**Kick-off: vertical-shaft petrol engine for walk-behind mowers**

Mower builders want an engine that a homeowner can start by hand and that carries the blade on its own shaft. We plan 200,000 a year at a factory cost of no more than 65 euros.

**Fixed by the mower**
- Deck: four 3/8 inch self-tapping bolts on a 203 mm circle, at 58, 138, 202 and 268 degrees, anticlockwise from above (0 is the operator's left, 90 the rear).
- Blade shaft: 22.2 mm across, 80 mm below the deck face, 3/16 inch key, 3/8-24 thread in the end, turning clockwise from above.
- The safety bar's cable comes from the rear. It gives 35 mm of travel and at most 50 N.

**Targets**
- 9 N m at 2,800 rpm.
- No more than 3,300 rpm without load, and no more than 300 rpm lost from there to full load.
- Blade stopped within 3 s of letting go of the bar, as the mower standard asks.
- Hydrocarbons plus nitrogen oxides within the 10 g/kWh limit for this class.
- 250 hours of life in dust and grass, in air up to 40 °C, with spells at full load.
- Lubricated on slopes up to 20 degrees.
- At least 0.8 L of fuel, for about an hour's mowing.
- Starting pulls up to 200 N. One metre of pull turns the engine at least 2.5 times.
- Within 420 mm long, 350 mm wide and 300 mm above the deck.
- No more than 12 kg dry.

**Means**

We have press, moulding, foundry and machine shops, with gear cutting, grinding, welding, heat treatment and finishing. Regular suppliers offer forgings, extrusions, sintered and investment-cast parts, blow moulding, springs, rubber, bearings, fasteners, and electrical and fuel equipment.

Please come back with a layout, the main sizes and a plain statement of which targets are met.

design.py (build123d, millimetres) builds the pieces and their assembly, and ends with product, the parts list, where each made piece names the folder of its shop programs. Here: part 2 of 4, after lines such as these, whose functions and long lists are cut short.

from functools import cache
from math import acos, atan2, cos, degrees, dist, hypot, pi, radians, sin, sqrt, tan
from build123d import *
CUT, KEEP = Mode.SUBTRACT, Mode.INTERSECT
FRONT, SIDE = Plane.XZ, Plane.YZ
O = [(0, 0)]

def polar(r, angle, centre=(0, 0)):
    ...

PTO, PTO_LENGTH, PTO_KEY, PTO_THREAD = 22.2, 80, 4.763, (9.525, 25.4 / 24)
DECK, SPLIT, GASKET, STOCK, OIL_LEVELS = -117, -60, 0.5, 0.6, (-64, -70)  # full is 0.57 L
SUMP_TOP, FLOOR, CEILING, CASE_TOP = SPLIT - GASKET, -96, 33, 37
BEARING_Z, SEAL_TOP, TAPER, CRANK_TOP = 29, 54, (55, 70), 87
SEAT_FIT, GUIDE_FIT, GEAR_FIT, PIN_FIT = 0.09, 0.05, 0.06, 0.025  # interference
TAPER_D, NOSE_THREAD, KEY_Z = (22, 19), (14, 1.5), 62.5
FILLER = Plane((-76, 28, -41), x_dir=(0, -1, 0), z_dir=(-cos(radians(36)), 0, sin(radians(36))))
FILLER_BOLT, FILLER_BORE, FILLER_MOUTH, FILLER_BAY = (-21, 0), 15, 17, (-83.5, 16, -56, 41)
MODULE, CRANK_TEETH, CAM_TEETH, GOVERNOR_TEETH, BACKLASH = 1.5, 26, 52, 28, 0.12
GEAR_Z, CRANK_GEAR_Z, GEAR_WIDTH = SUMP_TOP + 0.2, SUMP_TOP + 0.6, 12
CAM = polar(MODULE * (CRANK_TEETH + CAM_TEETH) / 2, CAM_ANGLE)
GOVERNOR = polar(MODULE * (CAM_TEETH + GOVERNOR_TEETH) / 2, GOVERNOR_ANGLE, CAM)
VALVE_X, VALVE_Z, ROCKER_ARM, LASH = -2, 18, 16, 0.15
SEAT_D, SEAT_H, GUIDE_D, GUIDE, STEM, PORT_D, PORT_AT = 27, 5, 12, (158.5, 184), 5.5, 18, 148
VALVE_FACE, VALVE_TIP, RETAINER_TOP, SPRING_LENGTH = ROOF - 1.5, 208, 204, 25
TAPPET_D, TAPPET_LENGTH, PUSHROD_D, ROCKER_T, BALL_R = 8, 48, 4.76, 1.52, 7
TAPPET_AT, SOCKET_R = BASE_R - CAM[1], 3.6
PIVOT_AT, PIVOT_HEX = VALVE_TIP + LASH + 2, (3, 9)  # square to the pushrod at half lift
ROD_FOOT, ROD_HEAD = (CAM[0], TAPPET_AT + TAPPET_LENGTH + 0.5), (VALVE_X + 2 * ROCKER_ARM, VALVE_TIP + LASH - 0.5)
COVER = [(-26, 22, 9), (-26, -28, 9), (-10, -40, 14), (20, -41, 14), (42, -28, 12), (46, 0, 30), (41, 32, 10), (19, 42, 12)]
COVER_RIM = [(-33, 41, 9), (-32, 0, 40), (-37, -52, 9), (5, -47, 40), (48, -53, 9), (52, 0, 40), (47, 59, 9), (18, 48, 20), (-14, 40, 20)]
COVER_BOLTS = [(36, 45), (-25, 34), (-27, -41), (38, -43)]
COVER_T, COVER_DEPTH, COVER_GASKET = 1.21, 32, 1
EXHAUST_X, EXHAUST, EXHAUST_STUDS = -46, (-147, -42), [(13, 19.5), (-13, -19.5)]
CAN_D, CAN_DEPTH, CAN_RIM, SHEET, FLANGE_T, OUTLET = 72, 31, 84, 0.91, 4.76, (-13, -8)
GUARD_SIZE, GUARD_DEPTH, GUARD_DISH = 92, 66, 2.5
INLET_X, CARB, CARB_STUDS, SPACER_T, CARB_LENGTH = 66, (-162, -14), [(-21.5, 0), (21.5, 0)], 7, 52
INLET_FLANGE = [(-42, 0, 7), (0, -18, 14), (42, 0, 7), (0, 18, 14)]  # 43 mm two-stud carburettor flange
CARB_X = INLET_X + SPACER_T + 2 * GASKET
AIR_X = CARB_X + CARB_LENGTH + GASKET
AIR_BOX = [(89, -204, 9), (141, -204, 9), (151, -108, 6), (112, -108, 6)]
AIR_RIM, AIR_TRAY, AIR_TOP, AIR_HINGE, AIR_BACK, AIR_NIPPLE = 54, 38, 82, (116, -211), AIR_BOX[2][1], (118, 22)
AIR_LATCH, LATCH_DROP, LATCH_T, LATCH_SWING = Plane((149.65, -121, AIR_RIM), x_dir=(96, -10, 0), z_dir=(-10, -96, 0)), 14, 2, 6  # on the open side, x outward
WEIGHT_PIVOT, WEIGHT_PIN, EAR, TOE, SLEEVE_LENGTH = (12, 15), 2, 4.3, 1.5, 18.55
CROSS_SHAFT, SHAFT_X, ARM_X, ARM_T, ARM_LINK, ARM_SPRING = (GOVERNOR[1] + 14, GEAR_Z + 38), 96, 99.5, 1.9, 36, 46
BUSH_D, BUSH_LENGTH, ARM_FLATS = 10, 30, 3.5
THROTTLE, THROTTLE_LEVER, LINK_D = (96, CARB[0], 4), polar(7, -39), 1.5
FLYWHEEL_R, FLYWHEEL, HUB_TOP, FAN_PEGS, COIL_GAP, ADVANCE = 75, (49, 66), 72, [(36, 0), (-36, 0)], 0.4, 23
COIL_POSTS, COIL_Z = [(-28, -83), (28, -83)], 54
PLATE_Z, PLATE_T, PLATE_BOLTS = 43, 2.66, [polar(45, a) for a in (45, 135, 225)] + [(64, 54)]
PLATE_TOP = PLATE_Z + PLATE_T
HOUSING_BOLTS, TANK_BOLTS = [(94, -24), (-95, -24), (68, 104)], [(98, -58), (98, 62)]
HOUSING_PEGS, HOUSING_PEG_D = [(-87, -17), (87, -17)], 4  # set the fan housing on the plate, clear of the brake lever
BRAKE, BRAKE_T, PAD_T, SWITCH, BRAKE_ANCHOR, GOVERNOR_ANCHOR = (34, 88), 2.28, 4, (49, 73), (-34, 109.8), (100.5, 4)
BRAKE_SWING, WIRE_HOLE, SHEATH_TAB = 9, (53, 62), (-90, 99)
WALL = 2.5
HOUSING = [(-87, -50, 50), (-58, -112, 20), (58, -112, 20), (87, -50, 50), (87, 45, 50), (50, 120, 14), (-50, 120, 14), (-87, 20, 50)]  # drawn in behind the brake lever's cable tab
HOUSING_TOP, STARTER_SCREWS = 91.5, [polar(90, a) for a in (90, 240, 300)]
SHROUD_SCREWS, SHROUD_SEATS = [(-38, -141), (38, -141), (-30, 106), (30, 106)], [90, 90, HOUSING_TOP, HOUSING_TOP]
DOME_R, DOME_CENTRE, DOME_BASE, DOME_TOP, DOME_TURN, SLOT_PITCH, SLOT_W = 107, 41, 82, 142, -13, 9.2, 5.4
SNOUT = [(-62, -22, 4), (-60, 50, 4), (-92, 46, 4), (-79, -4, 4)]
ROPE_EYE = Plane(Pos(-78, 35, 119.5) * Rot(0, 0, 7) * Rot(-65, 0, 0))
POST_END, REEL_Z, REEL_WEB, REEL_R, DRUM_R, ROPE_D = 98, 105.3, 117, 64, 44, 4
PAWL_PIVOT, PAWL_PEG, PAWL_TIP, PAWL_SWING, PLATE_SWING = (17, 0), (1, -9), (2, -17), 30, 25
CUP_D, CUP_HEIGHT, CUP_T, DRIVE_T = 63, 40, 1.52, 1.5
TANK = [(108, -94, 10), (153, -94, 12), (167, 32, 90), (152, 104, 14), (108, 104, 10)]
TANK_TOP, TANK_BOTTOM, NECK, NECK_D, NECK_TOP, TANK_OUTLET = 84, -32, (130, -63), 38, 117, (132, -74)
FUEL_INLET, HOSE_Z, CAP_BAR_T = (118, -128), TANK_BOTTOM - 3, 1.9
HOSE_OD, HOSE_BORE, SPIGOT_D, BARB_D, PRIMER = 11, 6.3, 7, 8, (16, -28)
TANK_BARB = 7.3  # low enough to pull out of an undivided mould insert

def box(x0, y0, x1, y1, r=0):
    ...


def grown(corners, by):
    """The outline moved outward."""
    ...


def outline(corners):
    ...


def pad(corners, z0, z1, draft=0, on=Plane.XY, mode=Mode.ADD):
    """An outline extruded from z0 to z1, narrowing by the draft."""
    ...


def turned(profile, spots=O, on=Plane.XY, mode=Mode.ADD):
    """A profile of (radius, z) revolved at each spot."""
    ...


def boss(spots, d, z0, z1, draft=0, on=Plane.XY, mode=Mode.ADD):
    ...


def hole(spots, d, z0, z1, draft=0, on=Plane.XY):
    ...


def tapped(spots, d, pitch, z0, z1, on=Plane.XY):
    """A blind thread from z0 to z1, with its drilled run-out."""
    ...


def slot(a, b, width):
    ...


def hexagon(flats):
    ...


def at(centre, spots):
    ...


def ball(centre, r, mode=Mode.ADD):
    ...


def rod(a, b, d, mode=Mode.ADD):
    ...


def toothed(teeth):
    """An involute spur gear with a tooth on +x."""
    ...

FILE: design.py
def make_valve_seat(stock=0):
    r, shoulder = (SEAT_D + SEAT_FIT) / 2, SEAT_H - 0.5
    with BuildPart() as p:
        turned([(12 - 2 * stock, 0), (r + stock, 0), (r + stock, shoulder), (r - 0.2, shoulder), (r - 0.7, SEAT_H), (10.5, SEAT_H), (10.5, 1.5 - 2 * stock)])
    return p.part


def make_valve_guide(stock=0):
    r, length = (GUIDE_D + GUIDE_FIT) / 2, GUIDE[1] - GUIDE[0]
    end = [(STEM / 2 - stock, 0), (r - 0.8, 0), (r - 0.2, 0.6), (r + stock, 0.6)]  # lead-in, ending in a land
    with BuildPart() as p:
        turned(end + [(x, length - z) for x, z in reversed(end)])
    return p.part


def make_stem_seal():
    with BuildPart() as p:
        turned([(GUIDE_D / 2 - 0.2, -5), (6.8, -5), (6.8, 1), (4, 3), (STEM / 2 - 0.05, 3), (STEM / 2 - 0.05, 2), (3.5, 0), (GUIDE_D / 2 - 0.2, 0)])  # stretched over the guide
    return p.part


def valve_profile(stock=0):
    r, tip = STEM / 2 - 0.025 + stock, VALVE_TIP - VALVE_FACE
    return [(0, 0), (12.5, 0), (12.5, 1 + stock), (10.3, 3.2 + stock), (4.5, 5), (r, 9), (r, tip - 1), (1.2, tip), (0, tip)]


def make_valve():
    groove = RETAINER_TOP - VALVE_FACE
    with BuildPart() as p:
        turned(valve_profile())
        turned(box(2, groove - 0.1, 4, groove + 0.7), mode=CUT)
    return p.part


def make_retainer():
    with BuildPart() as p:
        turned([(2.8, 0), (2.8, -4.5), (7, -4.5), (7, -2), (9.5, -2), (9.5, 0), (7, 0), (6.8, 0.9), (4.9, 0.9), (4.7, 0)])  # the rim keeps the clip in its groove
    return p.part


TAPPET_CUP = PUSHROD_D / 2 + 0.22, TAPPET_LENGTH + 0.7  # wider than the ball, as both are hardened last


def tappet_profile(stock=0):
    r = TAPPET_D / 2 - 0.02 + stock
    cup = [polar(TAPPET_CUP[0], a, (0, TAPPET_CUP[1])) for a in (-16, -32, -50, -70, -90)]
    return [(0, -stock), (10, -stock), (10, 2.5), (r + 1, 3), (r, 4), (r, TAPPET_LENGTH), (cup[0][0], TAPPET_LENGTH), *cup[1:4], (0, cup[4][1])]


def make_tappet():
    with BuildPart() as p:
        turned(tappet_profile()[:6] + [(0, TAPPET_LENGTH)])
        ball((0, 0, TAPPET_CUP[1]), TAPPET_CUP[0], CUT)
    return p.part


PUSHROD_LENGTH, ROCKER_RIM, ROCKER_PAD = dist(ROD_FOOT, ROD_HEAD), 4, 7


def make_pushrod():
    with BuildPart() as p:
        r = PUSHROD_D / 2
        turned([(0, -r), (r, -r, r - 0.01), (r, PUSHROD_LENGTH + r, r - 0.01), (0, PUSHROD_LENGTH + r)])
    return p.part


def rocker_form(inset, top=ROCKER_RIM):
    """The outside of the rocker (inset 0) or its inside, about the pivot ball."""
    floor = VALVE_TIP + LASH - PIVOT_AT + inset
    with BuildPart() as p:
        pad(grown([(-23.5, -7, 6), (0, -12.5, 40), (25, -8.6, 7), (25, 8.6, 7), (0, 12.5, 40), (-23.5, 7, 6)], -inset), top, floor)
        fillet(p.edges().group_by(Axis.Z)[0], 3.2 - inset)
        pad([(inset - ROCKER_ARM - ROCKER_PAD, floor, ROCKER_PAD - inset), (30, floor), (30, 20), (inset - ROCKER_ARM - ROCKER_PAD, 20)], -15, 15, on=FRONT, mode=KEEP)  # the nose rolls on the valve's tip
        with BuildPart():
            ball((0, 0, 0.2), BALL_R + 0.2 + ROCKER_T - inset)  # wider than the ball, as it is hardened last
            split(bisect_by=Plane.XY.offset(floor + 1), keep=Keep.BOTTOM)
        ball((ROCKER_ARM, 0, ROD_HEAD[1] - PIVOT_AT + PUSHROD_D / 2 + 0.02 - SOCKET_R), SOCKET_R + inset, CUT)
    return p.part


ROCKER_HOLE = box(-6, -3.3, 4.2, 3.3, 3.2)


def make_rocker():
    with BuildPart() as p:
        add(rocker_form(0))
        add(rocker_form(ROCKER_T), mode=CUT)
        pad(ROCKER_HOLE, 0, -10, mode=CUT)
    return p.part


def make_rocker_pivot():
    with BuildPart() as p:
        Sphere(BALL_R)
        pad(box(-8, -8, 8, 8), -5.9, -1.5, mode=KEEP)
        boss(O, 2 * sqrt(BALL_R ** 2 - 1.5 ** 2), -1.5, PIVOT_HEX[0])
        pad(hexagon(14), *PIVOT_HEX)
        hole(O, 6, -8, PIVOT_HEX[1])
    return p.part


STUD_ENDS = (-11.5, 5, 46)


def make_rocker_stud():
    with BuildPart() as p:
        boss(O, 6, STUD_ENDS[0], STUD_ENDS[2])
        pad(hexagon(8), 0, STUD_ENDS[1])  # its socket passes the valve spring
    return p.part


def drawn(wall, depth, t, inset, draft, nose, root, rim):
    """One face of a drawn shell whose flange lies on z = 0: the outer (inset 0) or the inner (inset t), with all that is under it."""
    with BuildPart() as p:
        pad(wall if isinstance(wall, Face) else grown(wall, -inset), t - inset, depth - inset, draft)
        fillet(p.edges().group_by(Axis.Z)[-1], nose - inset)
        foot = p.faces().sort_by(Axis.Z)[0].outer_wire().bounding_box().diagonal
        pad(box(-rim, -rim, rim, rim), t - inset, -8)
        fillet([e for e in p.edges().filter_by_position(Axis.Z, t - inset, t - inset) if e.center().length < foot * 0.56 and e.length < 2 * rim - 1 or e.is_closed], root + inset)
    return p.part


@cache
def cover_form(inset):
    with BuildPart() as p:
        add(drawn(COVER, COVER_DEPTH, COVER_T, inset, 3, 6, 2.5, 90))
        pad(grown(box(-14, -26, 34, 11, 6), inset / 2), COVER_DEPTH - inset, COVER_DEPTH - inset - 0.7, 45, mode=CUT)  # sunk name panel
    return p.part


def make_valve_cover():
    with BuildPart() as p:
        add(cover_form(0))
        add(cover_form(COVER_T), mode=CUT)
        pad(COVER_RIM, 0, COVER_DEPTH, mode=KEEP)
        hole(COVER_BOLTS, 6.6, 0, 3)
    return p.part


# ---------------------------------------------------------------- exhaust

@cache
def can_form(inset):
    with BuildPart() as p:
        r = CAN_D / 2 - inset
        turned([(0, -8), (90, -8), (90, SHEET - inset), (r, SHEET - inset, 2.5 + inset), (r - 0.5, CAN_DEPTH - inset, 5 - inset), (0, CAN_DEPTH - inset)])
    return p.part


INLET_HOLES = [(O, 21), (EXHAUST_STUDS, 6.6)]
# On the outer shell and the guard, x points to the valve cover and z away from the engine.
GUARD_STUDS = [(-x, y) for x, y in EXHAUST_STUDS]
OUTLET_HOLES = [(at(OUTLET, O + [polar(7.5, 60 * k) for k in range(6)]), 5), (GUARD_STUDS, 6.6)]


def make_can(holes):
    with BuildPart() as p:
        add(can_form(0))
        add(can_form(SHEET), mode=CUT)
        boss(O, CAN_RIM, 0, CAN_DEPTH, mode=KEEP)
        for spots, d in holes:
            hole(spots, d, CAN_DEPTH - 2, CAN_DEPTH)
    return p.part


BAFFLE_HOLES = [([polar(r, a) for r, angles in ((27, range(95, 200, 20)), (17, range(105, 200, 40))) for a in angles], 6), (EXHAUST_STUDS, 9.7)]
SLEEVE_TUBE = 9.525, 7.125, 2 * CAN_DEPTH - SHEET


def make_baffle():
    with BuildPart() as p:
        boss(O, CAN_RIM, 0, SHEET)
        for spots, d in BAFFLE_HOLES:
            hole(spots, d, 0, SHEET)
    return p.part


def both_sides(slots):
    return slots + [((-a[0], -a[1]), (-b[0], -b[1]), w) for a, b, w in slots]


# Slots are (end, end, width).
GUARD_FACE = both_sides([((36, -11), (36, 14), 3), ((-1, 35), (10, 35), 3), ((-35.5, 28), (-32, 31.5), 3.5), ((21, 34), (33, 22), 2.6), ((28, 35), (34.5, 28.5), 2.6)]) + [((5, 27), (13, 27), 3.5)]
GUARD_WALL = [((-31, z), (31, z), 4.4) for z in (54 - 8.8 * k for k in range(6))]
GUARD_ROOF = [((max(c - 55, -33), min(c + 33, 55)), (min(c - 11, 33), max(c - 33, 11)), 4) for c in range(81, -20, -13)]


@cache
def guard_form(inset):
    half = GUARD_SIZE / 2
    with BuildPart() as p:
        add(drawn(box(-half, -half, half, half, 11), GUARD_DEPTH, SHEET, inset, 0, 7, 2, 90))
        top = GUARD_DEPTH - inset
        turned([(0, top - GUARD_DISH), (7.6 + inset / 3, top - GUARD_DISH), (11.3 + inset / 3, top), (0, top)], GUARD_STUDS, mode=CUT)
    return p.part


GUARD_RIM = grown(box(-GUARD_SIZE / 2, -GUARD_SIZE / 2, GUARD_SIZE / 2, GUARD_SIZE / 2, 11), 2.3)


def make_guard():
    with BuildPart() as p:
        add(guard_form(0))
        add(guard_form(SHEET), mode=CUT)
        pad(GUARD_RIM, 0, GUARD_DEPTH, mode=KEEP)
        hole(GUARD_STUDS, 6.6, GUARD_DEPTH - 5, GUARD_DEPTH)
        hole([OUTLET], 29, GUARD_DEPTH - 2, GUARD_DEPTH)
        for slots, on, z0, z1 in ((GUARD_FACE, Plane.XY, GUARD_DEPTH - 2, GUARD_DEPTH), (GUARD_WALL, SIDE, -50, 50), (GUARD_ROOF, FRONT, -50, 50)):
            extrude([on.offset(z0) * slot(*s) for s in slots], z1 - z0, dir=on.z_dir, mode=CUT)
    return p.part


# ---------------------------------------------------------------- inlet

def make_spacer():
    with BuildPart() as p:  # heat spacer
        pad(INLET_FLANGE, 0, SPACER_T, 1)
        hole(O, 20, SPACER_T, 0, 1)
        hole(CARB_STUDS, 6.8, SPACER_T, 0, 1)
    return p.part


INLET_SEAL = INLET_FLANGE, GASKET, [(O, 20), (CARB_STUDS, 6.6)]


def spigot(z, barb=BARB_D):
    """A barbed hose nipple that hangs from level z, with a drafted neck."""
    return [(0, z), (SPIGOT_D / 2 + 0.1, z), (SPIGOT_D / 2, z - 8.5), (barb / 2, z - 8.7), (HOSE_BORE / 2, z - 12), (0, z - 12)]


def make_primer():
    """The carburettor's bulb, pressed for a cold start."""
    with BuildPart() as p:
        turned([(7.5, 0), (9, 0), (9, 14, 8), (0, 14), (0, 12.5), (7.5, 12.5, 6.5)])
    return p.part

def make_carburettor():
    """Bought: its outside and its air passage, with the flow along x."""
    bowl, throttle, inlet = [(CARB_LENGTH / 2, 0)], [(THROTTLE[0] - CARB_X, 0)], (FUEL_INLET[0] - CARB_X, FUEL_INLET[1] - CARB[0])
    with BuildPart() as p:
        pad(INLET_FLANGE, 0, 7, on=SIDE)
        pad(INLET_FLANGE, CARB_LENGTH - 13, CARB_LENGTH, on=SIDE)
        boss(O, 27, 0, CARB_LENGTH, on=SIDE)
        pad(box(8, -17, 44, 17, 6), -8, -27)
        turned([(0, -26), (26, -26), (26, -33), (23.5, -33), (23, -58, 7), (6, -61), (6, -63), (0, -63)], bowl)
        pad(at(bowl[0], hexagon(10)), -63, -68)
        boss(throttle, 11, 0, THROTTLE[2] - CARB[1] - 0.3)
        turned([(0, 10), (6, 10), (6, 25), (3, 25), (3, 27), (0, 27)], [(40, -17)], FRONT)  # idle screw
        drain = Plane((CARB_LENGTH / 2 + 2, -17, -56), z_dir=(0.2, -1, -1.3))
        boss(O, 13, -3, 5, on=drain)
        pad(hexagon(10), 5, 10, on=drain)
        rod((inlet[0] - 6, 12, -14), (*inlet, -14), 9)
        boss([inlet], 11, -8, HOSE_Z - CARB[1])
        turned(spigot(HOSE_Z - CARB[1]), [inlet])
        boss([PRIMER], 19, 34, CARB_LENGTH - 1, on=SIDE)
        hole([inlet], 3.8, -14, -40)
        turned([(0, 0), (10, 0), (10, 29), (7.5, 34), (10, CARB_LENGTH), (0, CARB_LENGTH)], on=SIDE, mode=CUT)  # venturi
        hole(CARB_STUDS, 6.6, 0, CARB_LENGTH, on=SIDE)
        hole(throttle, 5.1, -12.5, 30)
    return p.part


def make_throttle():
    """The carburettor's moving part, wide open."""
    drop = CARB[1] - THROTTLE[2]
    with BuildPart() as p:
        boss(O, 5, drop - 12.4, 0)
        boss([(0, drop)], 19.7, -0.4, 0.4, on=FRONT)
        pad(slot((0, 0), THROTTLE_LEVER, 6.5), 0, ARM_T)
        hole([THROTTLE_LEVER], 1.8, 0, ARM_T)
    return p.part


PLENUM = [(95, -191, 4), (140.3, -191, 4), (146, -133, 4), (109, -133, 4)]
PLENUM_FLOOR, AIR_FLANGE, FOAM_T = 11, 4.4, 24
AIR_BUSH = *SLEEVE_TUBE[:2], AIR_FLANGE  # takes the nut's force past the plastic


@cache
def air_box_room():
    with BuildPart() as p:
        pad(grown(AIR_BOX, -2 - 2), AIR_RIM + 3, AIR_TRAY + 2, 1)
        pad(grown(PLENUM, -2.2), AIR_TRAY + 2, PLENUM_FLOOR + 2.2, 1)
        pad(box(AIR_X + 3.6, CARB[0] - 10.5, 139, CARB[0] + 10.5, 2), PLENUM_FLOOR + 3, CARB[1] - 11, 1)
    return p.part


CATCH = [(-2.6, -LATCH_DROP), (1.05, -LATCH_DROP), (1.05, 1 - LATCH_DROP), (-1.15, 0), (-2.6, 0)]
NIPPLE_ROOT, NIPPLE_END = -PLENUM[2][1], -PLENUM[2][1] - 12


def make_air_box():
    hx, hy = AIR_HINGE
    with BuildPart() as p:
        with BuildPart():  # carburettor flange
            pad([(-28.6, 26), (-28.2, -7, 4), (0, -18, 14), (28.2, -7, 4), (28.6, 26)], AIR_X, AIR_X + 5, on=Plane((0, *CARB), (0, 1, 0), (1, 0, 0)))
            split(bisect_by=Plane((AIR_X + AIR_FLANGE, *CARB), z_dir=(1, 0, -0.01)), keep=Keep.BOTTOM)
        pad(grown(AIR_BOX, -1.2), AIR_RIM, AIR_TRAY, 1)
        pad(grown(AIR_BOX, -2.5), AIR_RIM, AIR_RIM + 3, 1)
        pad(PLENUM, AIR_TRAY, PLENUM_FLOOR, 1)
        pad(box(AIR_X + 2, CARB[0] - 12.8, 141.2, CARB[0] + 12.8, 3), PLENUM_FLOOR + 1, CARB[1] - 13.3, 1)
        boss([AIR_NIPPLE], 8.4, NIPPLE_ROOT + 1, NIPPLE_END, 1, FRONT)  # breather nipple, on the clean side of the filter
        pad([(hy + 9, 47.5), (hy + 9, 51), (hy + 4.4, 51), (hy + 4, 56.2), (hy - 4.2, 56.2), (hy - 4.6, 48.5, 2)], hx - 10, hx + 10, on=SIDE)  # hinge cradle
        hole([(hy, AIR_RIM)], 4.6, hx - 10, hx + 10, on=SIDE)
        pad([(hy - 1.8, 54), (hy + 1.8, 54), (hy + 1.8, 55.5), (hy + 2.4, 56.2), (hy - 2.4, 56.2), (hy - 1.8, 55.5)], hx - 10, hx + 10, on=SIDE, mode=CUT)
        pad(CATCH, -4, 4, on=AIR_LATCH)
        add(air_box_room(), mode=CUT)
        hole([CARB], 20, AIR_X - 1, AIR_X + 6, on=SIDE)
        hole([AIR_NIPPLE], 5, NIPPLE_END, NIPPLE_ROOT + 3, 0.6, FRONT)
        hole(at(CARB, CARB_STUDS), 9.7, AIR_X, AIR_X + 5, on=SIDE)
    return p.part


@cache
def air_lid_form(inset):
    with BuildPart() as p:
        pad(grown(AIR_BOX, -inset), AIR_RIM, AIR_TOP - inset, 3)
        split(bisect_by=Plane((0, -182, AIR_TOP - inset), z_dir=(0, -9, 22)), keep=Keep.BOTTOM)
        fillet([e for e in p.edges() if e.bounding_box().min.Z > AIR_RIM + 5 and abs(e.center().Y + 182) > 0.1], 4.2 - inset)
    return p.part


AIR_WINDOWS = [box(x - 4, 67, x + 4, 75, 1.5) for x in (120, 131, 142)]  # inlets
LATCH_FACE = [(0, 0), (0.3, -LATCH_DROP - 4), (5, -LATCH_DROP - 13)]  # the inside of the loop, and its finger lip


def make_air_lid():
    hx, hy = AIR_HINGE
    with BuildPart() as p:
        add(air_lid_form(0))
        for side in (-1, 1):
            with BuildPart():  # hinge cheek
                x = hx + side * 15.5
                pad([(hy + 7.5, AIR_RIM - 4), (hy + 7.6, AIR_RIM), (hy + 8.5, AIR_RIM), (hy + 8.5, AIR_RIM + 7), (hy - 4.5, AIR_RIM + 4, 3.9), (hy - 4.5, AIR_RIM - 4, 3.9)], x - 2, x + 2, on=SIDE)
                pad([(x - 1.3, AIR_RIM - 8), (x + 1.3, AIR_RIM - 8), (x + 1.5, AIR_RIM), (x + 1.3, AIR_RIM + 8), (x - 1.3, AIR_RIM + 8), (x - 1.5, AIR_RIM)], 190, 220, on=FRONT, mode=KEEP)
        boss([(hy, AIR_RIM)], 4.4, hx - 15, hx + 15, on=SIDE)
        with BuildPart():
            pad(LATCH_FACE + [(x + LATCH_T, z) for x, z in LATCH_FACE[::-1]] + [(1.4, 5), (-1, 8), (-1, 0)], -10, 10, on=AIR_LATCH)
            pad(box(-2, -LATCH_DROP - 0.05, 3, 9), -5.5, 5.5, on=AIR_LATCH, mode=CUT)
        add(air_lid_form(2.2), mode=CUT)
        for x in (120, 134):  # ribs that hold the filter down
            pad(box(x - 0.9, -175, x + 0.9, -122), AIR_TOP - 1, AIR_TRAY + 2 + 0.72 * FOAM_T, 0.6)
        for window in AIR_WINDOWS:
            pad(window, -AIR_BACK - 2, -AIR_BACK + 5, on=FRONT, mode=CUT)
    return p.part


def make_filter():
    with BuildPart() as p:
        pad(grown(AIR_BOX, -2.6), 0, FOAM_T)  # larger than its tray, so that no air passes it by
    return p.part


# ---------------------------------------------------------------- fuel tank and oil filler

@cache
def tank_form(end, inset):
    with BuildPart() as p:
        pad(grown(TANK, -inset), PLATE_TOP, end - (inset if end > 0 else -inset), 2)
        fillet(p.edges().group_by(Axis.Z)[-1 if end > 0 else 0], 6 - inset)
    return p.part


@cache
def tank_top_room():
    with BuildPart() as p:
        add(tank_form(TANK_TOP, WALL))
        boss([NECK], NECK_D - 2 * WALL + 1, TANK_TOP - 4, NECK_TOP - WALL, 1)
        for turn in (0, 180):  # a ramp and two stops for each end of the cap's bar
            under_lip = Pos(*NECK, NECK_TOP - WALL) * Rot(0, 0, turn)
            with BuildPart():
                pad([(4, 0), (10.5, 0), (4, 1.1)], -15.4, -5, on=Plane(under_lip * FRONT.location))
                boss([NECK], 30.4, NECK_TOP - 4, NECK_TOP, mode=KEEP)
            pad((outline(box(5, -18, 18, -4.6)) - Face(Wire.make_circle(12.6))).face(), 0, -2, on=Plane(under_lip), mode=CUT)
    return p.part


def make_tank_top():
    with BuildPart() as p:
        add(tank_form(TANK_TOP, 0))
        pad(grown(TANK, 2), PLATE_TOP, PLATE_TOP + 3)
        turned([(0, TANK_TOP - 7), (NECK_D / 2 + 1.8, TANK_TOP - 7), (NECK_D / 2 + 1.65, TANK_TOP), (NECK_D / 2 + 0.55, TANK_TOP + 1.5), (NECK_D / 2, NECK_TOP), (0, NECK_TOP)], [NECK])
        for x, y in TANK_BOLTS:  # lugs
            pad(box(x - 7.5, y - 13, x + 12, y + 13, 3), PLATE_TOP, PLATE_TOP + 4, 1)
            for side in (-1, 1):
                with BuildPart():  # gusset
                    pad(box(x - 5, y + side * 11 - 1.2, x + 12, y + side * 11 + 1.2), PLATE_TOP + 3, PLATE_TOP + 24, 1)
                    split(bisect_by=Plane((x - 5, y, PLATE_TOP + 3.5), z_dir=(-6, 0, 5)), keep=Keep.BOTTOM)
        add(tank_top_room(), mode=CUT)
        hole(TANK_BOLTS, 8.9, PLATE_TOP, PLATE_TOP + 4)
        hole([NECK], 24, NECK_TOP, NECK_TOP - WALL)
        with BuildPart(mode=CUT):  # bayonet slots, inside the gasket's sealing line
            pad(at(NECK, [c[:2] for c in box(-5, -16, 5, 16)]), NECK_TOP, NECK_TOP - WALL)
            boss([NECK], 30.4, NECK_TOP, NECK_TOP - WALL, mode=KEEP)
    return p.part


@cache
def tank_bottom_room():
    with BuildPart() as p:
        add(tank_form(TANK_BOTTOM, WALL))
        boss([TANK_OUTLET], 4, TANK_BOTTOM + 3, HOSE_Z - 12, 0.7)
    return p.part


def make_tank_bottom():
    with BuildPart() as p:
        add(tank_form(TANK_BOTTOM, 0))
        pad(grown(TANK, 2), PLATE_TOP, PLATE_TOP - 3)
        boss([TANK_OUTLET], 12, TANK_BOTTOM, HOSE_Z, 30)
        turned(spigot(HOSE_Z, TANK_BARB), [TANK_OUTLET])
        add(tank_bottom_room(), mode=CUT)
    return p.part


def make_strainer():
    """Bought; the mesh in its windows is left out."""
    with BuildPart() as p:
        turned([(1.5, -6), (1.9, -6), (2.02, 0), (4, 0), (4, 14), (0, 14), (0, 13), (3, 13), (3, 0.6), (1.5, 0.6)])
        pad(box(-2.2, 0.6, 2.2, 12), -5, 5, on=FRONT, mode=CUT)
    return p.part


def make_hose():
    """A loop under the two nipples, whose ends lie on x."""
    r = dist(TANK_OUTLET, FUEL_INLET) / 2
    with BuildPart() as p:
        with BuildLine(FRONT):
            Line((-r, 0), (-r, -13))
            ThreePointArc((-r, -13), (0, -13 - r), (r, -13))
            Line((r, -13), (r, 0))
        with BuildSketch(), Locations((-r, 0)):
            Circle(HOSE_OD / 2)
            Circle(HOSE_BORE / 2, mode=CUT)
        sweep()
    return p.part


CAP_GASKET, CAP_PEGS = 2, [(-8, 0), (8, 0)]
CAP_SEAL, CAP_BAR = (39, 22, CAP_GASKET), (box(-14.6, -4.6, 14.6, 4.6, 2), CAP_BAR_T, [(O, 4.4), (CAP_PEGS, 3.7)])


CAP_BAFFLE = 31, 21, 10  # foam between the tank and the vent


@cache
def cap_grips(inset):
    with BuildPart() as p:
        for k in range(6):
            side = Plane((0, 0, 0), x_dir=(*polar(1, 60 * k + 90), 0), z_dir=(*polar(1, 60 * k), 0))
            pad([(-9.6, -14), (9.6, -14), (11.2, 14), (-11.2, 14)] if inset else [(-7.5, -9, 3), (7.5, -9, 3), (9, 18), (-9, 18)], 20, 36, on=side)
        turned([(0, -14), (29.4 - inset, -14), (26.8 - inset, 11.5 - inset, 4 - inset), (20, 15 - inset), (20, 19), (0, 19)], mode=CUT)
    return p.part


@cache
def fuel_cap_room():
    with BuildPart() as p:
        turned([(0, -14), (29.4, -14), (27, 9, 5), (18, 12), (0, 12.5)])
        add(cap_grips(2.4), mode=CUT)
        turned([(15.3, 13), (17.7, 13), (17.4, CAP_GASKET + 0.6), (17, CAP_GASKET - 0.4), (16, CAP_GASKET - 0.4), (15.6, CAP_GASKET + 0.6)], mode=CUT)
        turned([(19.4, 13), (21.7, 13), (21.3, -5), (19.7, -5)], mode=CUT)  # centres cap and gasket on the neck
        pad(box(-0.7, 14, 0.7, 23), -6, CAP_GASKET + 0.8, 1)  # vent, over the gasket and out under the skirt
        hole(O, 9.4, 13, -WALL, 1)
        pad(slot(*CAP_PEGS, 4.2), 13, -WALL, 1, mode=CUT)
        hole(CAP_PEGS, 3.5, -WALL, -WALL - CAP_BAR_T, 1)  # they turn the bar
        boss(O, 3.4, -WALL, 11.5, 0.5)
    return p.part


def make_fuel_cap():
    """About the top of the neck."""
    with BuildPart() as p:
        turned([(0, -14), (32, -14), (29.6, 10.5, 7), (19, 15), (17, 15), (16.6, 14.4), (0, 15.2)])
        add(cap_grips(0), mode=CUT)
        add(fuel_cap_room(), mode=CUT)
    return p.part


FILLER_LENGTH, DIPSTICK_RING, DIPSTICK_TURN = 50, -12, 30  # a bayonet holds the dipstick
FILLER_SLOT = [(-2.2, -6.1), (9.6, -6.1), (9.6, 0), (3.9, 0), (3.9, -2.6), (2, -2.9), (-2.2, -2.9)]


def filler_bore():
    with BuildPart() as p:
        turned([(0, -8), (5, -8), (5.3, 3), (6.8, 5), (7.1, 21), (9.3, 24), (9.4, 31), (12.17, 34), (12.25, 41), (12.85, 43), (12.95, FILLER_LENGTH), (0, FILLER_LENGTH)])
    return p.part


def make_filler():
    with BuildPart() as p:
        turned([(0, -8), (7.4, -8), (7.4, -5.1), (6.3, -5.1), (6.3, -2.9), (7.4, -2.9), (7.4, 0), (11.4, 0), (11.4, 3), (9.3, 3), (9.6, 20), (11.8, 23), (12, 30), (14.6, 33), (14.9, FILLER_LENGTH), (0, FILLER_LENGTH)])
        pad(slot((0, 0), FILLER_BOLT, 14), 0, 3)
        hole([FILLER_BOLT], 6.6, 0, 3)
        add(filler_bore(), mode=CUT)
        for turn in (0, 180):
            pad(FILLER_SLOT, 0, 16, on=Plane(Pos(0, 0, FILLER_LENGTH) * Rot(0, 0, turn) * FRONT.location), mode=CUT)
    return p.part


def make_dipstick():
    """About the mouth of the filler; the wing and the blade lie in the parting plane."""
    with BuildPart() as p:
        ring = DIPSTICK_RING
        turned([(0, ring - 3.9), (11.2, ring - 3.4), (12, ring - 2.6), (12, ring - 1.4), (10.5, ring - 1.4), (10.5, ring + 1.4), (12, ring + 1.4), (12, -6.5), (12.6, -6), (12.6, 0), (17, 0.3), (17, 7.5, 1),
                (14.9, 7.6), (14.6, 3), (8.6, 3), (8.2, ring - 0.4), (0, ring - 0.4)])
        for side in (-1, 1):
            pad(box(-1.9, -5.9, 1.9, -3, 0.6), side * 12, side * 14.7, on=FRONT)  # lug
        with BuildPart():
            pad([(-8.4, ring - 1), (8.4, ring - 1), (9, 2), (15.4, 2), (14, 25, 6), (-14, 25, 6), (-15.4, 2), (-9, 2)], -2, 2, on=SIDE)
            pad([(-1.7, ring - 1), (1.7, ring - 1), (1.2, 25), (-1.2, 25)], -20, 20, on=FRONT, mode=KEEP)
        pad([(-2, ring - 2), (-2, -108, 1.5), (2, -108, 1.5), (2, ring - 2)], -1, 1, on=SIDE)
        for level in OIL_LEVELS:  # full and low marks
            z = (level - FILLER.origin.Z) / FILLER.z_dir.Z - FILLER_LENGTH
            pad(box(-2, z - 0.5, 2, z + 0.5), 0.7, 1, on=SIDE, mode=CUT)
    return p.part


# ---------------------------------------------------------------- governor

PADDLE_END = FLOOR + 4 - GEAR_Z  # still in oil at the low mark on a slope of 25 degrees


def make_governor_gear():
    r, z = WEIGHT_PIVOT
    with BuildPart() as p:
        pad(toothed(GOVERNOR_TEETH), 0, 8)
        turned([(5.6, 0), (17.4, 0), (17.2, 5.5), (5.8, 5.5)], mode=CUT)
        for x in (-r, r):
            for side in (-1, 1):
                pad(box(x - EAR, side * 4.55 - 1.35, x + EAR, side * 4.55 + 1.35), 8, z + EAR, 0.5)
        for k in range(4):  # paddles that throw the oil
            pad(box(8.5, -1.6, 17.6, 1.6), 5.5, PADDLE_END, 0.7, Plane.XY.rotated((0, 0, 90 * k + 45)))
        hole(O, 6.25, 0, 8)
        hole([(0, -11.5), (0, 11.5)], 8, 5, 8)  # oil rises through these to the teeth
        hole([(-r, z), (r, z)], WEIGHT_PIN, -7, 7, on=FRONT)
    return p.part


WEIGHT = [(-7, -0.8, 0.8), (-1, -3.6, 2), (3.6, -3.6, 2.5), (3.6, 2), (5.6, 4, 1), (5.6, 14, 1.5), (0, 14, 1.5), (-3, 5, 2), (-3, TOE, 0.8), (-7, TOE, 0.8)], 6, [(O, WEIGHT_PIN + 0.2)]
PIN_SEAT = 2.5 + PIN_FIT / 2
GOVERNOR_PIN = [(0, -16), (2.1, -16), (PIN_SEAT, -15), (PIN_SEAT, SUMP_TOP - GEAR_Z), (3, SUMP_TOP - GEAR_Z), (3, 8.3), (4.3, 8.3), (4.3, 10), (2.5, 10), (2.5, 29), (0, 29)]


def make_governor_pin():
    with BuildPart() as p:
        turned(GOVERNOR_PIN)
    return p.part


def make_sleeve():
    with BuildPart() as p:
        turned([(2.75, 0), (7.8, 0), (7.8, 1.6), (4.7, 1.6), (4.5, SLEEVE_LENGTH - 1.8), (0.8, SLEEVE_LENGTH), (0, SLEEVE_LENGTH), (0, SLEEVE_LENGTH - 2.2), (2.6, SLEEVE_LENGTH - 2.2)])
    return p.part


CROSS_D, CROSS_FINGER, CROSS_END, CROSS_BEND = 5.9, 22, 108.5, 8
CROSS_BUSH = ARM_X - 0.3 - BUSH_LENGTH


def make_cross_shaft():
    with BuildPart() as p:
        with BuildLine():
            FilletPolyline((CROSS_END, 0), (GOVERNOR[0], 0), (GOVERNOR[0], -CROSS_FINGER), radius=CROSS_BEND)
        with BuildSketch(SIDE.offset(CROSS_END)):
            Circle(CROSS_D / 2)
        sweep()
        for side in (-1, 1):  # ground flats that set the arm square to the finger; their shoulders take the nut's 3 N m
            pad(box(ARM_X, side * (ARM_FLATS / 2 + 1) - 1, CROSS_END, side * (ARM_FLATS / 2 + 1) + 1), -4, 4, mode=CUT)
    return p.part


ARM_HOLE = box(-ARM_FLATS / 2 - 0.06, -3.05, ARM_FLATS / 2 + 0.06, 3.05, 1)
ARM = [(-6.5, -6.5, 5), (6.5, -6.5, 5), (4.5, ARM_SPRING + 4, 2), (-4.5, ARM_SPRING + 4, 2)], ARM_T, [([(0, ARM_LINK), (-1, ARM_SPRING)], 2)], [ARM_HOLE]
LINK_ENDS = (ARM_X + ARM_T / 2, CROSS_SHAFT[0], CROSS_SHAFT[1] + ARM_LINK), (THROTTLE[0] + THROTTLE_LEVER[0], THROTTLE[1] + THROTTLE_LEVER[1], THROTTLE[2] + ARM_T / 2)
LINK_PATH = [Vector(end) + Vector(step) for end, step in zip([LINK_ENDS[0]] * 3 + [LINK_ENDS[1]] * 3, [(-4, 0, -6), (-4, 0, 0), (4, 0, 0), (0, 0, 3.6), (0, 0, -3.6), (5.5, 0, -3.6)])]
LINK_BEND = 2.3


def make_link():
    with BuildPart() as p:
        points, edges = LINK_PATH, []
        start = points[0]
        for a, b, c in zip(points, points[1:], points[2:]):
            u, v = (b - a).normalized(), (c - b).normalized()
            back = LINK_BEND * tan(radians(u.get_angle(v)) / 2)
            edges += [Edge.make_line(start, b - u * back), Edge.make_tangent_arc(b - u * back, u, b + v * back)]
            start = b + v * back
        with BuildSketch(Plane(points[0], z_dir=points[1] - points[0])):
            Circle(LINK_D / 2)
        sweep(path=Wire(edges + [Edge.make_line(start, points[-1])]))
    return p.part


# ---------------------------------------------------------------- flywheel, ignition and brake

MAGNET = 30, 8  # width, depth
MAGNET_TURN = Rot(0, 0, -ADVANCE)  # it passes the coil before dead centre
FLYWHEEL_WEIGHT = [(60, 25), (25, 60), (-25, 60), (-60, 25)], 61, 54.3, 2  # under the web, opposite the magnet, which it outweighs to add to the crankshaft's weights; its ends lie in the rim
HUB_R, HUB_FOOT, HUB_KEYWAY = 20, TAPER[0] + 1, 12.5
HUB_BORE = [((TAPER_D[0] + (TAPER_D[1] - TAPER_D[0]) * (z - TAPER[0]) / (TAPER[1] - TAPER[0])) / 2, z) for z in (HUB_FOOT, HUB_TOP)]
RECESS = [(18, HUB_FOOT), (20, 60.5, 3), (54, 60.5, 3), (56, FLYWHEEL[0])]


def make_flywheel():
    low, top = FLYWHEEL
    with BuildPart() as p:
        turned([HUB_BORE[0], *RECESS, (FLYWHEEL_R, low), (FLYWHEEL_R, top), (HUB_R, top), (HUB_R, HUB_TOP), HUB_BORE[1]])
        pad(*FLYWHEEL_WEIGHT, on=Plane(MAGNET_TURN))
        pad(box(0, -PTO_KEY / 2, HUB_KEYWAY, PTO_KEY / 2), HUB_FOOT, HUB_TOP, mode=CUT)
        hole(FAN_PEGS, 6, top, top - 9)
        pad(box(-MAGNET[0] / 2, -80, MAGNET[0] / 2, MAGNET[1] - FLYWHEEL_R), low, top, on=Plane(MAGNET_TURN), mode=CUT)
        tapped([(0, (low + top) / 2)], 4, 0.7, FLYWHEEL_R - MAGNET[1], FLYWHEEL_R - MAGNET[1] - 8.5, Plane(MAGNET_TURN * FRONT.location))
    return p.part


def make_magnet():
    (low, top), (width, depth) = FLYWHEEL, MAGNET
    with BuildPart() as p:
        pad(box(-width / 2 + 0.15, -80, width / 2 - 0.15, depth - FLYWHEEL_R), low + 1, top - 1)
        boss(O, 2 * FLYWHEEL_R - 0.1, low, top, mode=KEEP)
        hole([(0, (low + top) / 2)], 4.5, 60, 80, on=FRONT)
        hole([(0, (low + top) / 2)], 8, FLYWHEEL_R - depth + 3, 80, on=FRONT)
    return p.part


def make_key():
    with BuildPart() as p:
        pad(slot((0, -3.95), (0, 3.95), PTO_KEY - 0.02), 0, PTO_KEY, on=SIDE)
    return p.part

FAN_HUB = HUB_TOP - FLYWHEEL[1]

def make_fan():
    with BuildPart() as p:
        turned([(20.3, 0), (73, 0), (73, 2.2), (23.6, 2.2), (23.4, FAN_HUB), (20.5, FAN_HUB)])
        blade = outline([(46, -1.1), (71, 8.9), (70.2, 11), (45.2, 1)])
        extrude([Rot(0, 0, 22.5 * k) * Pos(0, 0, 2.2) * blade for k in range(16)], 18, taper=1)
        boss(FAN_PEGS, 5.8, 0, -5, 1)
        hole(FAN_PEGS, 2.6, 2.2, -3, 1)
    return p.part


@cache
def cup_form(inset):
    """Upside down, as it is drawn."""
    with BuildPart() as p:
        r = CUP_D / 2 - inset
        turned([(0, -8), (90, -8), (90, CUP_T - inset), (r, CUP_T - inset, 3 + inset), (r, CUP_HEIGHT - inset, 6 - inset), (0, CUP_HEIGHT - inset)])
    return p.part


CUP_WINDOW, CUP_RIM = box(-8.3, 6.5, 8.3, 15.5, 1.5), CUP_D + 7


def make_cup():
    with BuildPart() as p:
        add(cup_form(0))
        add(cup_form(CUP_T), mode=CUT)
        boss(O, CUP_RIM, 0, CUP_HEIGHT, mode=KEEP)
        hole(O, 14.2, CUP_HEIGHT, CUP_HEIGHT - 2)
        for on in (FRONT, SIDE):
            pad(CUP_WINDOW, -40, 40, on=on, mode=CUT)
    return p.part


def make_coil():
    with BuildPart() as p:
        pad([(-35, -90, 3), (-18, -90), (-18, -96), (18, -96), (18, -90), (35, -90, 3), (35, -76, 3), (20, -70), (11, -70), (11, -80), (-11, -80), (-11, -70), (-20, -70), (-35, -76, 3)], 0, 8)
        pad(box(-10, -96.5, 10, -78, 3), -5, 18)
        boss([(0, 13)], 8, 90, 106, on=FRONT)
        hole(O, 2 * (FLYWHEEL_R + COIL_GAP), -6, 19)
        hole(COIL_POSTS, 6.6, 0, 8)
    return p.part


def make_spark_plug():
    with BuildPart() as p:
        turned([(0, -21), (1.2, -21), (1.2, -19), (7, -19), (7, 0), (9.8, 0), (9.8, 1.5), (7.8, 1.5), (7.8, 18), (5.25, 18), (5.25, 44), (3.1, 44), (3.1, 53), (0, 53)])
        pad(hexagon(16), 9, 17)
    return p.part


CAP_AT, CAP_LENGTH = 54, 33  # it pulls off under the shroud's hem


PLUNGER_X = 9


def make_switch():
    with BuildPart() as p:
        pad(box(-5, -4, 14, 4, 1), 0, 3)
        pad(box(4.5, -4, 14, 4, 1), 0, 6)
        pad(box(PLUNGER_X - 2.05, -3.1, PLUNGER_X + 2.05, 4), 0.45, 3.55, mode=CUT)
        hole(O, 4.3, 0, 3)
    return p.part


def make_plunger():
    """Left out, it earths the coil. The lever presses it in only as the brake is lifted, so the pad may wear."""
    with BuildPart() as p:
        pad(box(PLUNGER_X - 2, 1.4, PLUNGER_X + 2, BRAKE[1] + LEVER_TAIL - SWITCH[1], 1.5), 0.5, 3.5)
    return p.part


def make_magnet_screw():
    with BuildPart() as p:
        boss(O, 4, 0, -10)
        boss(O, 7, 0, 4)
        pad(hexagon(3), 4, 2, mode=CUT)
    return p.part


def make_breather():
    with BuildPart() as p:
        turned([(2, -5), (4.7, -5), (5.03, -4), (5.03, 1), (6.5, 1), (6.5, 5), (3.9, 5), (3.9, 13), (2, 13)])
    return p.part


def make_plug_cap():
    """The rubber boot, on the plug's axis; x is up."""
    with BuildPart() as p:
        boss(O, 16, 28, CAP_AT + 6)
        boss([(0, CAP_AT)], 14, -8, CAP_LENGTH + 1, on=SIDE)
        turned([(0, 28), (5.2, 28), (5.2, 44), (3.1, 44), (3.1, 53), (0, 53)], mode=CUT)
    return p.part


def make_plug_shield():
    """Steel sheath of the cap, with its crimped seam."""
    with BuildPart() as p:
        turned([(0, -12), (8.8, -12, 6), (8.8, CAP_LENGTH), (0, CAP_LENGTH)], [(0, CAP_AT)], SIDE)
        boss(O, 17.4, 40, CAP_AT)
        pad([(-13.5, 40), (CAP_LENGTH, 40), (CAP_LENGTH, CAP_AT + 10.6), (-13.5, CAP_AT + 10.6, 8)], -0.5, 0.5, on=FRONT)
        add(make_plug_cap(), mode=CUT)
        hole(O, 11, 27, 53)
    return p.part


BEND_R = 2.7  # inside, on the base plate and the brake lever


def upright(x0, x1, y, height, t, way=1):
    """A tab bent up (or down, height < 0) from sheet that lies on z = 0 and ends at y; way: the side of y that the bend is on."""
    out = y + way * (BEND_R + t)
    near, far = (0, t) if height > 0 else (t, 0)
    pad([(y, near), (out, near, BEND_R + t - 0.001), (out, height), (out - way * t, height), (out - way * t, far, BEND_R - 0.001), (y, far)], x0, x1, on=SIDE)


def make_base_plate():
    with BuildPart() as p:
        pad(BASE_PLATE, 0, PLATE_T)
        for spots, d in BASE_HOLES:
            hole(spots, d, 0, PLATE_T)
        upright(GOVERNOR_ANCHOR[0] - 4.5, GOVERNOR_ANCHOR[0] + 4.5, GOVERNOR_ANCHOR[1] - BEND_R - PLATE_T, -ANCHOR_DROP, PLATE_T)
        hole([(GOVERNOR_ANCHOR[0], CROSS_SHAFT[1] + ARM_SPRING - PLATE_Z)], 3, -GOVERNOR_ANCHOR[1], 3 - GOVERNOR_ANCHOR[1], on=FRONT)
        upright(SHEATH_TAB[0] - 8, SHEATH_TAB[0] + 8, SHEATH_TAB[1], SHEATH_HEIGHT, PLATE_T)  # the sheath of the mower's cable snaps into it
        hole([(SHEATH_TAB[0], PLATE_T + HOOK_EYE)], 7, -SHEATH_TAB[1], -SHEATH_TAB[1] - 6, on=FRONT)
    return p.part


ANCHOR_DROP, WELD_NUTS = 24, HOUSING_BOLTS[1:] + TANK_BOLTS + [BRAKE, BRAKE_ANCHOR]
PAD_TAB, HOOK_ROOT, HOOK_TAB, HOOK_EYE, SHEATH_HEIGHT, CABLE_ROOT = 20, 18, 16, 10, 20, -24
ANCHOR_ROOT = GOVERNOR_ANCHOR[1] - BEND_R - PLATE_T
BASE_PLATE = [(-70, -71, 10), (105, -71, 6), (105, ANCHOR_ROOT), (96, ANCHOR_ROOT), (96, -6, 1.4), (92, -6, 1.4), (92, 36, 4), (105, 44, 4), (105, 80, 8), (58, 124, 10),
              (-70, 124, 10), (-77, 94, 2), (SHEATH_TAB[0] + 8, 94, 2), (SHEATH_TAB[0] + 8, SHEATH_TAB[1]), (SHEATH_TAB[0] - 8, SHEATH_TAB[1]), (SHEATH_TAB[0] - 8, 80, 6), (-106, 66, 8), (-104, -30, 10)]
BASE_HOLES = [(O, 66), ([CAM], 27), ([(-62, 4), (-2, 59), (63, 17)], 42), ([(0, -52), (-62, -48), (-56, 58)], 24), ([SWITCH], 4.5), ([WIRE_HOLE], 8),
              (HOUSING_PEGS, HOUSING_PEG_D + 0.8), (WELD_NUTS, 6.2), (PLATE_BOLTS + HOUSING_BOLTS[:1], 6.6)]
PAD_BACK = FLYWHEEL_R + PAD_T - BRAKE[1]
LEVER_ROOT = PAD_BACK + BEND_R + BRAKE_T
# The pad leads its pivot, so the flywheel draws it on: 2.7 N m. The cable lifts it with 35 N over 19 mm.
LEVER_TAIL, LEVER_STOP = -4, (Vector(BRAKE_ANCHOR) - Vector(BRAKE)).rotate(Axis.Z, BRAKE_SWING) - (0, 4)  # one edge presses the switch, the other meets the spring's post
PAD_SPAN, HOOK_SPAN, CABLE_SPAN = (-46, -22), (-4, 12), (-127, -115)
BRAKE_LEVER = [*[(x, CABLE_ROOT) for x in CABLE_SPAN], (CABLE_SPAN[1], CABLE_ROOT + 4, 2), (-50, -7, 2), (-50, -2, 1.2), (PAD_SPAN[0], -2, 1.2), *[(x, LEVER_ROOT) for x in PAD_SPAN],
               (PAD_SPAN[1], -2, 1.2), (-16, -2, 3), (0, -10, 8), (12, LEVER_TAIL, 3), (27.5, LEVER_TAIL, 1.2), (26, 2, 3), (HOOK_SPAN[1], 10, 3), *[(x, HOOK_ROOT) for x in HOOK_SPAN[::-1]], (HOOK_SPAN[0], 12, 3),
               (-56, LEVER_STOP.Y), (-79, LEVER_STOP.Y, 10), (CABLE_SPAN[0], -12, 5)]


def make_brake_lever():
    with BuildPart() as p:
        pad(BRAKE_LEVER, 0, BRAKE_T)
        upright(*PAD_SPAN, LEVER_ROOT, PAD_TAB, BRAKE_T, -1)
        hole(O, 8.25, 0, BRAKE_T)
        upright(*HOOK_SPAN, HOOK_ROOT, HOOK_TAB, BRAKE_T)
        hole([(0, HOOK_EYE)], 3, -HOOK_ROOT, -HOOK_ROOT - 6, on=FRONT)
        upright(*CABLE_SPAN, CABLE_ROOT, HOOK_TAB, BRAKE_T, -1)
        hole([(sum(CABLE_SPAN) / 2, HOOK_EYE)], 4, -CABLE_ROOT, 6 - CABLE_ROOT, on=FRONT)  # for the Z-end of the mower's cable
    return p.part


def make_brake_pad():
    with BuildPart() as p:
        pad(box(-11, FLYWHEEL_R - 3, 11, FLYWHEEL_R + PAD_T), 0, 13)
        hole(O, 2 * FLYWHEEL_R, 0, 13)
    return p.part


# ---------------------------------------------------------------- fan housing, starter and shroud

NOSE, NOSE_TOP = [(-58, -183, 14), (73, -183, 14), (83, -52, 5), (-61, -52, 5)], 82  # its skirts lead the air down through the fins
HOUSING_HEM = [(-190, 66), (-168, 66), (-160, 25), (-84, 25), (-76, PLATE_TOP), (130, PLATE_TOP)]


@cache
def housing_form(inset):
    with BuildPart() as p:
        pad(grown(HOUSING, 0.6 - inset), 24, HOUSING_TOP - inset, 1.5)
        fillet(p.edges().group_by(Axis.Z)[-1], 5 - inset)
        with BuildPart() as nose:
            pad(grown(NOSE, -inset), 24, NOSE_TOP - inset, 1.5)
            fillet(nose.edges().group_by(Axis.Z)[-1], 4 - inset)
    return p.part


def under(hem, lift=0):
    """All that lies below a hem, seen from the side."""
    with BuildPart() as p:
        pad([(hem[0][0] - 60, -40), (hem[-1][0] + 60, -40), (hem[-1][0] + 60, hem[-1][1] + lift), *((y, z + lift) for y, z in hem[::-1]), (hem[0][0] - 60, hem[0][1] + lift)], -220, 220, on=SIDE)
    return p.part


@cache
def housing_room():
    with BuildPart() as p:
        add(housing_form(WALL))
        hole(STARTER_SCREWS + SHROUD_SCREWS[2:], 10.4, HOUSING_TOP, HOUSING_TOP - 15, 1)
        hole(SHROUD_SCREWS[:2], 10.4, NOSE_TOP, NOSE_TOP - 9, 1)
        add(under(HOUSING_HEM))
        pad([(55, PLATE_TOP - 1), (108, PLATE_TOP - 1), (107, PLATE_TOP + 4), (56, PLATE_TOP + 4)], -100, -40, on=SIDE)  # way out for the brake lever, from a worn lining to full lift
    return p.part


def make_fan_housing():
    with BuildPart() as p:
        add(housing_form(0))
        for x, y in HOUSING_BOLTS:
            pad(slot((x, y), (x * 0.85, y * 0.9), 17), PLATE_TOP, PLATE_TOP + 4, 1)
        boss(SHROUD_SCREWS[:2], 10.4, NOSE_TOP, SHROUD_SEATS[0], 1)
        add(housing_room(), mode=CUT)
        boss(HOUSING_PEGS, HOUSING_PEG_D, PLATE_TOP, PLATE_TOP - 2.5, 10)
        hole(O, 108, HOUSING_TOP, HOUSING_TOP - WALL)
        hole(HOUSING_BOLTS, 8.9, PLATE_TOP, PLATE_TOP + 4)
        hole(STARTER_SCREWS + SHROUD_SCREWS, 3.9, HOUSING_TOP, HOUSING_TOP - 20, 0.5)
    return p.part


@cache
def dome_form(inset):
    r, top = DOME_R - inset, DOME_TOP - 1.6 * inset
    with BuildPart() as p:
        with BuildSketch(FRONT):
            with Locations((0, DOME_CENTRE)):
                Circle(r)
            Polygon((0, HOUSING_TOP), (DOME_BASE + 0.5 - inset, HOUSING_TOP), (DOME_BASE - 0.9 - inset, top), (0, top), align=None, mode=KEEP)
        revolve(axis=Axis.Z)
        with BuildPart() as snout:  # rope outlet
            pad(grown(SNOUT, -inset), HOUSING_TOP, 129 - inset, 3)
            if not inset:
                fillet(snout.edges().group_by(Axis.Z)[-1], 1.5)
            split(bisect_by=ROPE_EYE.offset(-inset), keep=Keep.BOTTOM)
    return p.part


@cache
def dome_room():
    with BuildPart() as p:
        add(dome_form(WALL))
        turned([(0, POST_END - 2.2), (5, POST_END - 2.2), (5, POST_END), (6.3, POST_END), (6.7, DOME_TOP), (0, DOME_TOP)], mode=CUT)
        pad(box(4, -1, 9.3, 1), DOME_TOP, REEL_WEB + 3.5, 0.5, mode=CUT)  # catches the spring's inner hook
        for angle in (45, 135):  # ribs that keep the spring in the reel
            pad(box(-32, -0.85, 32, 0.85), DOME_TOP, REEL_WEB + 10.9, 0.5, Plane.XY.rotated((0, 0, angle)), CUT)
        boss(O, 5, POST_END - 2.2, DOME_TOP - 4, 0.5)
    return p.part


EYELET_D = 9


def make_eyelet():
    """The rope pulls its flange against the inside of the wall."""
    with BuildPart() as p:
        turned([(3.5, 0), (3.5, -WALL - 1, 0.9), (5.4, -WALL - 1), (5.4, -WALL), (EYELET_D / 2 + 0.045, -WALL), (EYELET_D / 2 + 0.045, -0.5), (EYELET_D / 2 - 0.3, 0)])
    return p.part


def make_starter_housing(eye=True):
    turn = Plane.XY.rotated((0, 0, DOME_TURN))
    with BuildPart() as p:
        add(dome_form(0))
        with BuildPart():  # raised band
            with Locations((0, 0, DOME_CENTRE)):
                Sphere(DOME_R + 1.4)
            pad(box(-57, -90, 30, 90), 104, DOME_TOP, 3, turn, KEEP)
            boss(O, 2 * DOME_BASE + 0.6, HOUSING_TOP, DOME_TOP, 1.5, mode=KEEP)
        for x, y in STARTER_SCREWS:
            pad(slot((x, y), (x * 0.85, y * 0.85), 13), HOUSING_TOP, HOUSING_TOP + 3)
        add(dome_room(), mode=CUT)
        hole(O, 63, DOME_TOP, DOME_TOP - 1.5, 15)
        hole(O, 3, DOME_TOP - 1.5, DOME_TOP - 2)
        reach = lambda u, r: sqrt(r * r - u * u)
        slots = [((u, side * max(reach(min(abs(u), 42), 42) + 2, 20 + (u + 51) * 0.6 if u < -20 else 0)), (u, side * reach(u, 77.5))) for u in (SLOT_PITCH * (k - 5.5) for k in range(9)) for side in (-1, 1) if side < 0 or u > -30]
        slots += [((max(reach(min(abs(v), 45), 45), 40), v), (reach(v, 77.5), v)) for v in (SLOT_PITCH * (k - 5.5) for k in range(12))]
        extrude([-(turn.offset(DOME_TOP) * slot(a, b, SLOT_W + 0.8)) for a, b in slots], DOME_TOP - 110, taper=1, mode=CUT)
        pad(box(-77, 15, -67, 20), 125, 130, mode=CUT)
        if eye:  # drilled after moulding
            hole(O, EYELET_D, 1, -WALL - 1, on=ROPE_EYE)
        hole(STARTER_SCREWS, 5.4, HOUSING_TOP, HOUSING_TOP + 3)
    return p.part


PAWL_PIVOTS = [PAWL_PIVOT, (-PAWL_PIVOT[0], 0)]
PAWL_Z, PAWL_T = POST_END + 0.3, 4.4

def make_reel():
    z, web, foot = REEL_Z, REEL_WEB, POST_END + 0.3
    with BuildPart() as p:
        turned([(6.55, foot), (9, foot), (9.3, web), (DRUM_R - 2.8, web), (DRUM_R - 2.5, z), (REEL_R, z), (REEL_R, z + 2.2), (DRUM_R, z + 2.6), (DRUM_R, web - 0.3), (REEL_R, web + 0.1),
                (REEL_R, web + 2.5), (36.6, web + 2.5), (36.3, web + 12), (34.2, web + 12), (34, web + 2.5), (6.76, web + 2.5)])
        boss(PAWL_PIVOTS, 13.2, web, PAWL_Z + PAWL_T + 0.3, 1)
        for a, b, width in both_sides([(PAWL_PIVOT, (5, 16), 2.4), (PAWL_PIVOT, (9, 0), 5)]):  # ribs behind the pawls' thrust
            pad(slot(a, b, width), web, PAWL_Z + PAWL_T + 2, 1)
        hole(PAWL_PIVOTS, 7.9, PAWL_Z, web, 0.5)
        pad(box(-40, -0.9, -30, 0.9), web + 12, web + 2.5, 1, mode=CUT)  # for the spring's outer hook
        hole([(0, web - 3)], 4.4, DRUM_R - 4, DRUM_R + 1, on=SIDE)  # for the rope's knot
        hole([polar(26, 60 * k + 30) for k in range(6)], 9, web, web + 2.5)
    return p.part
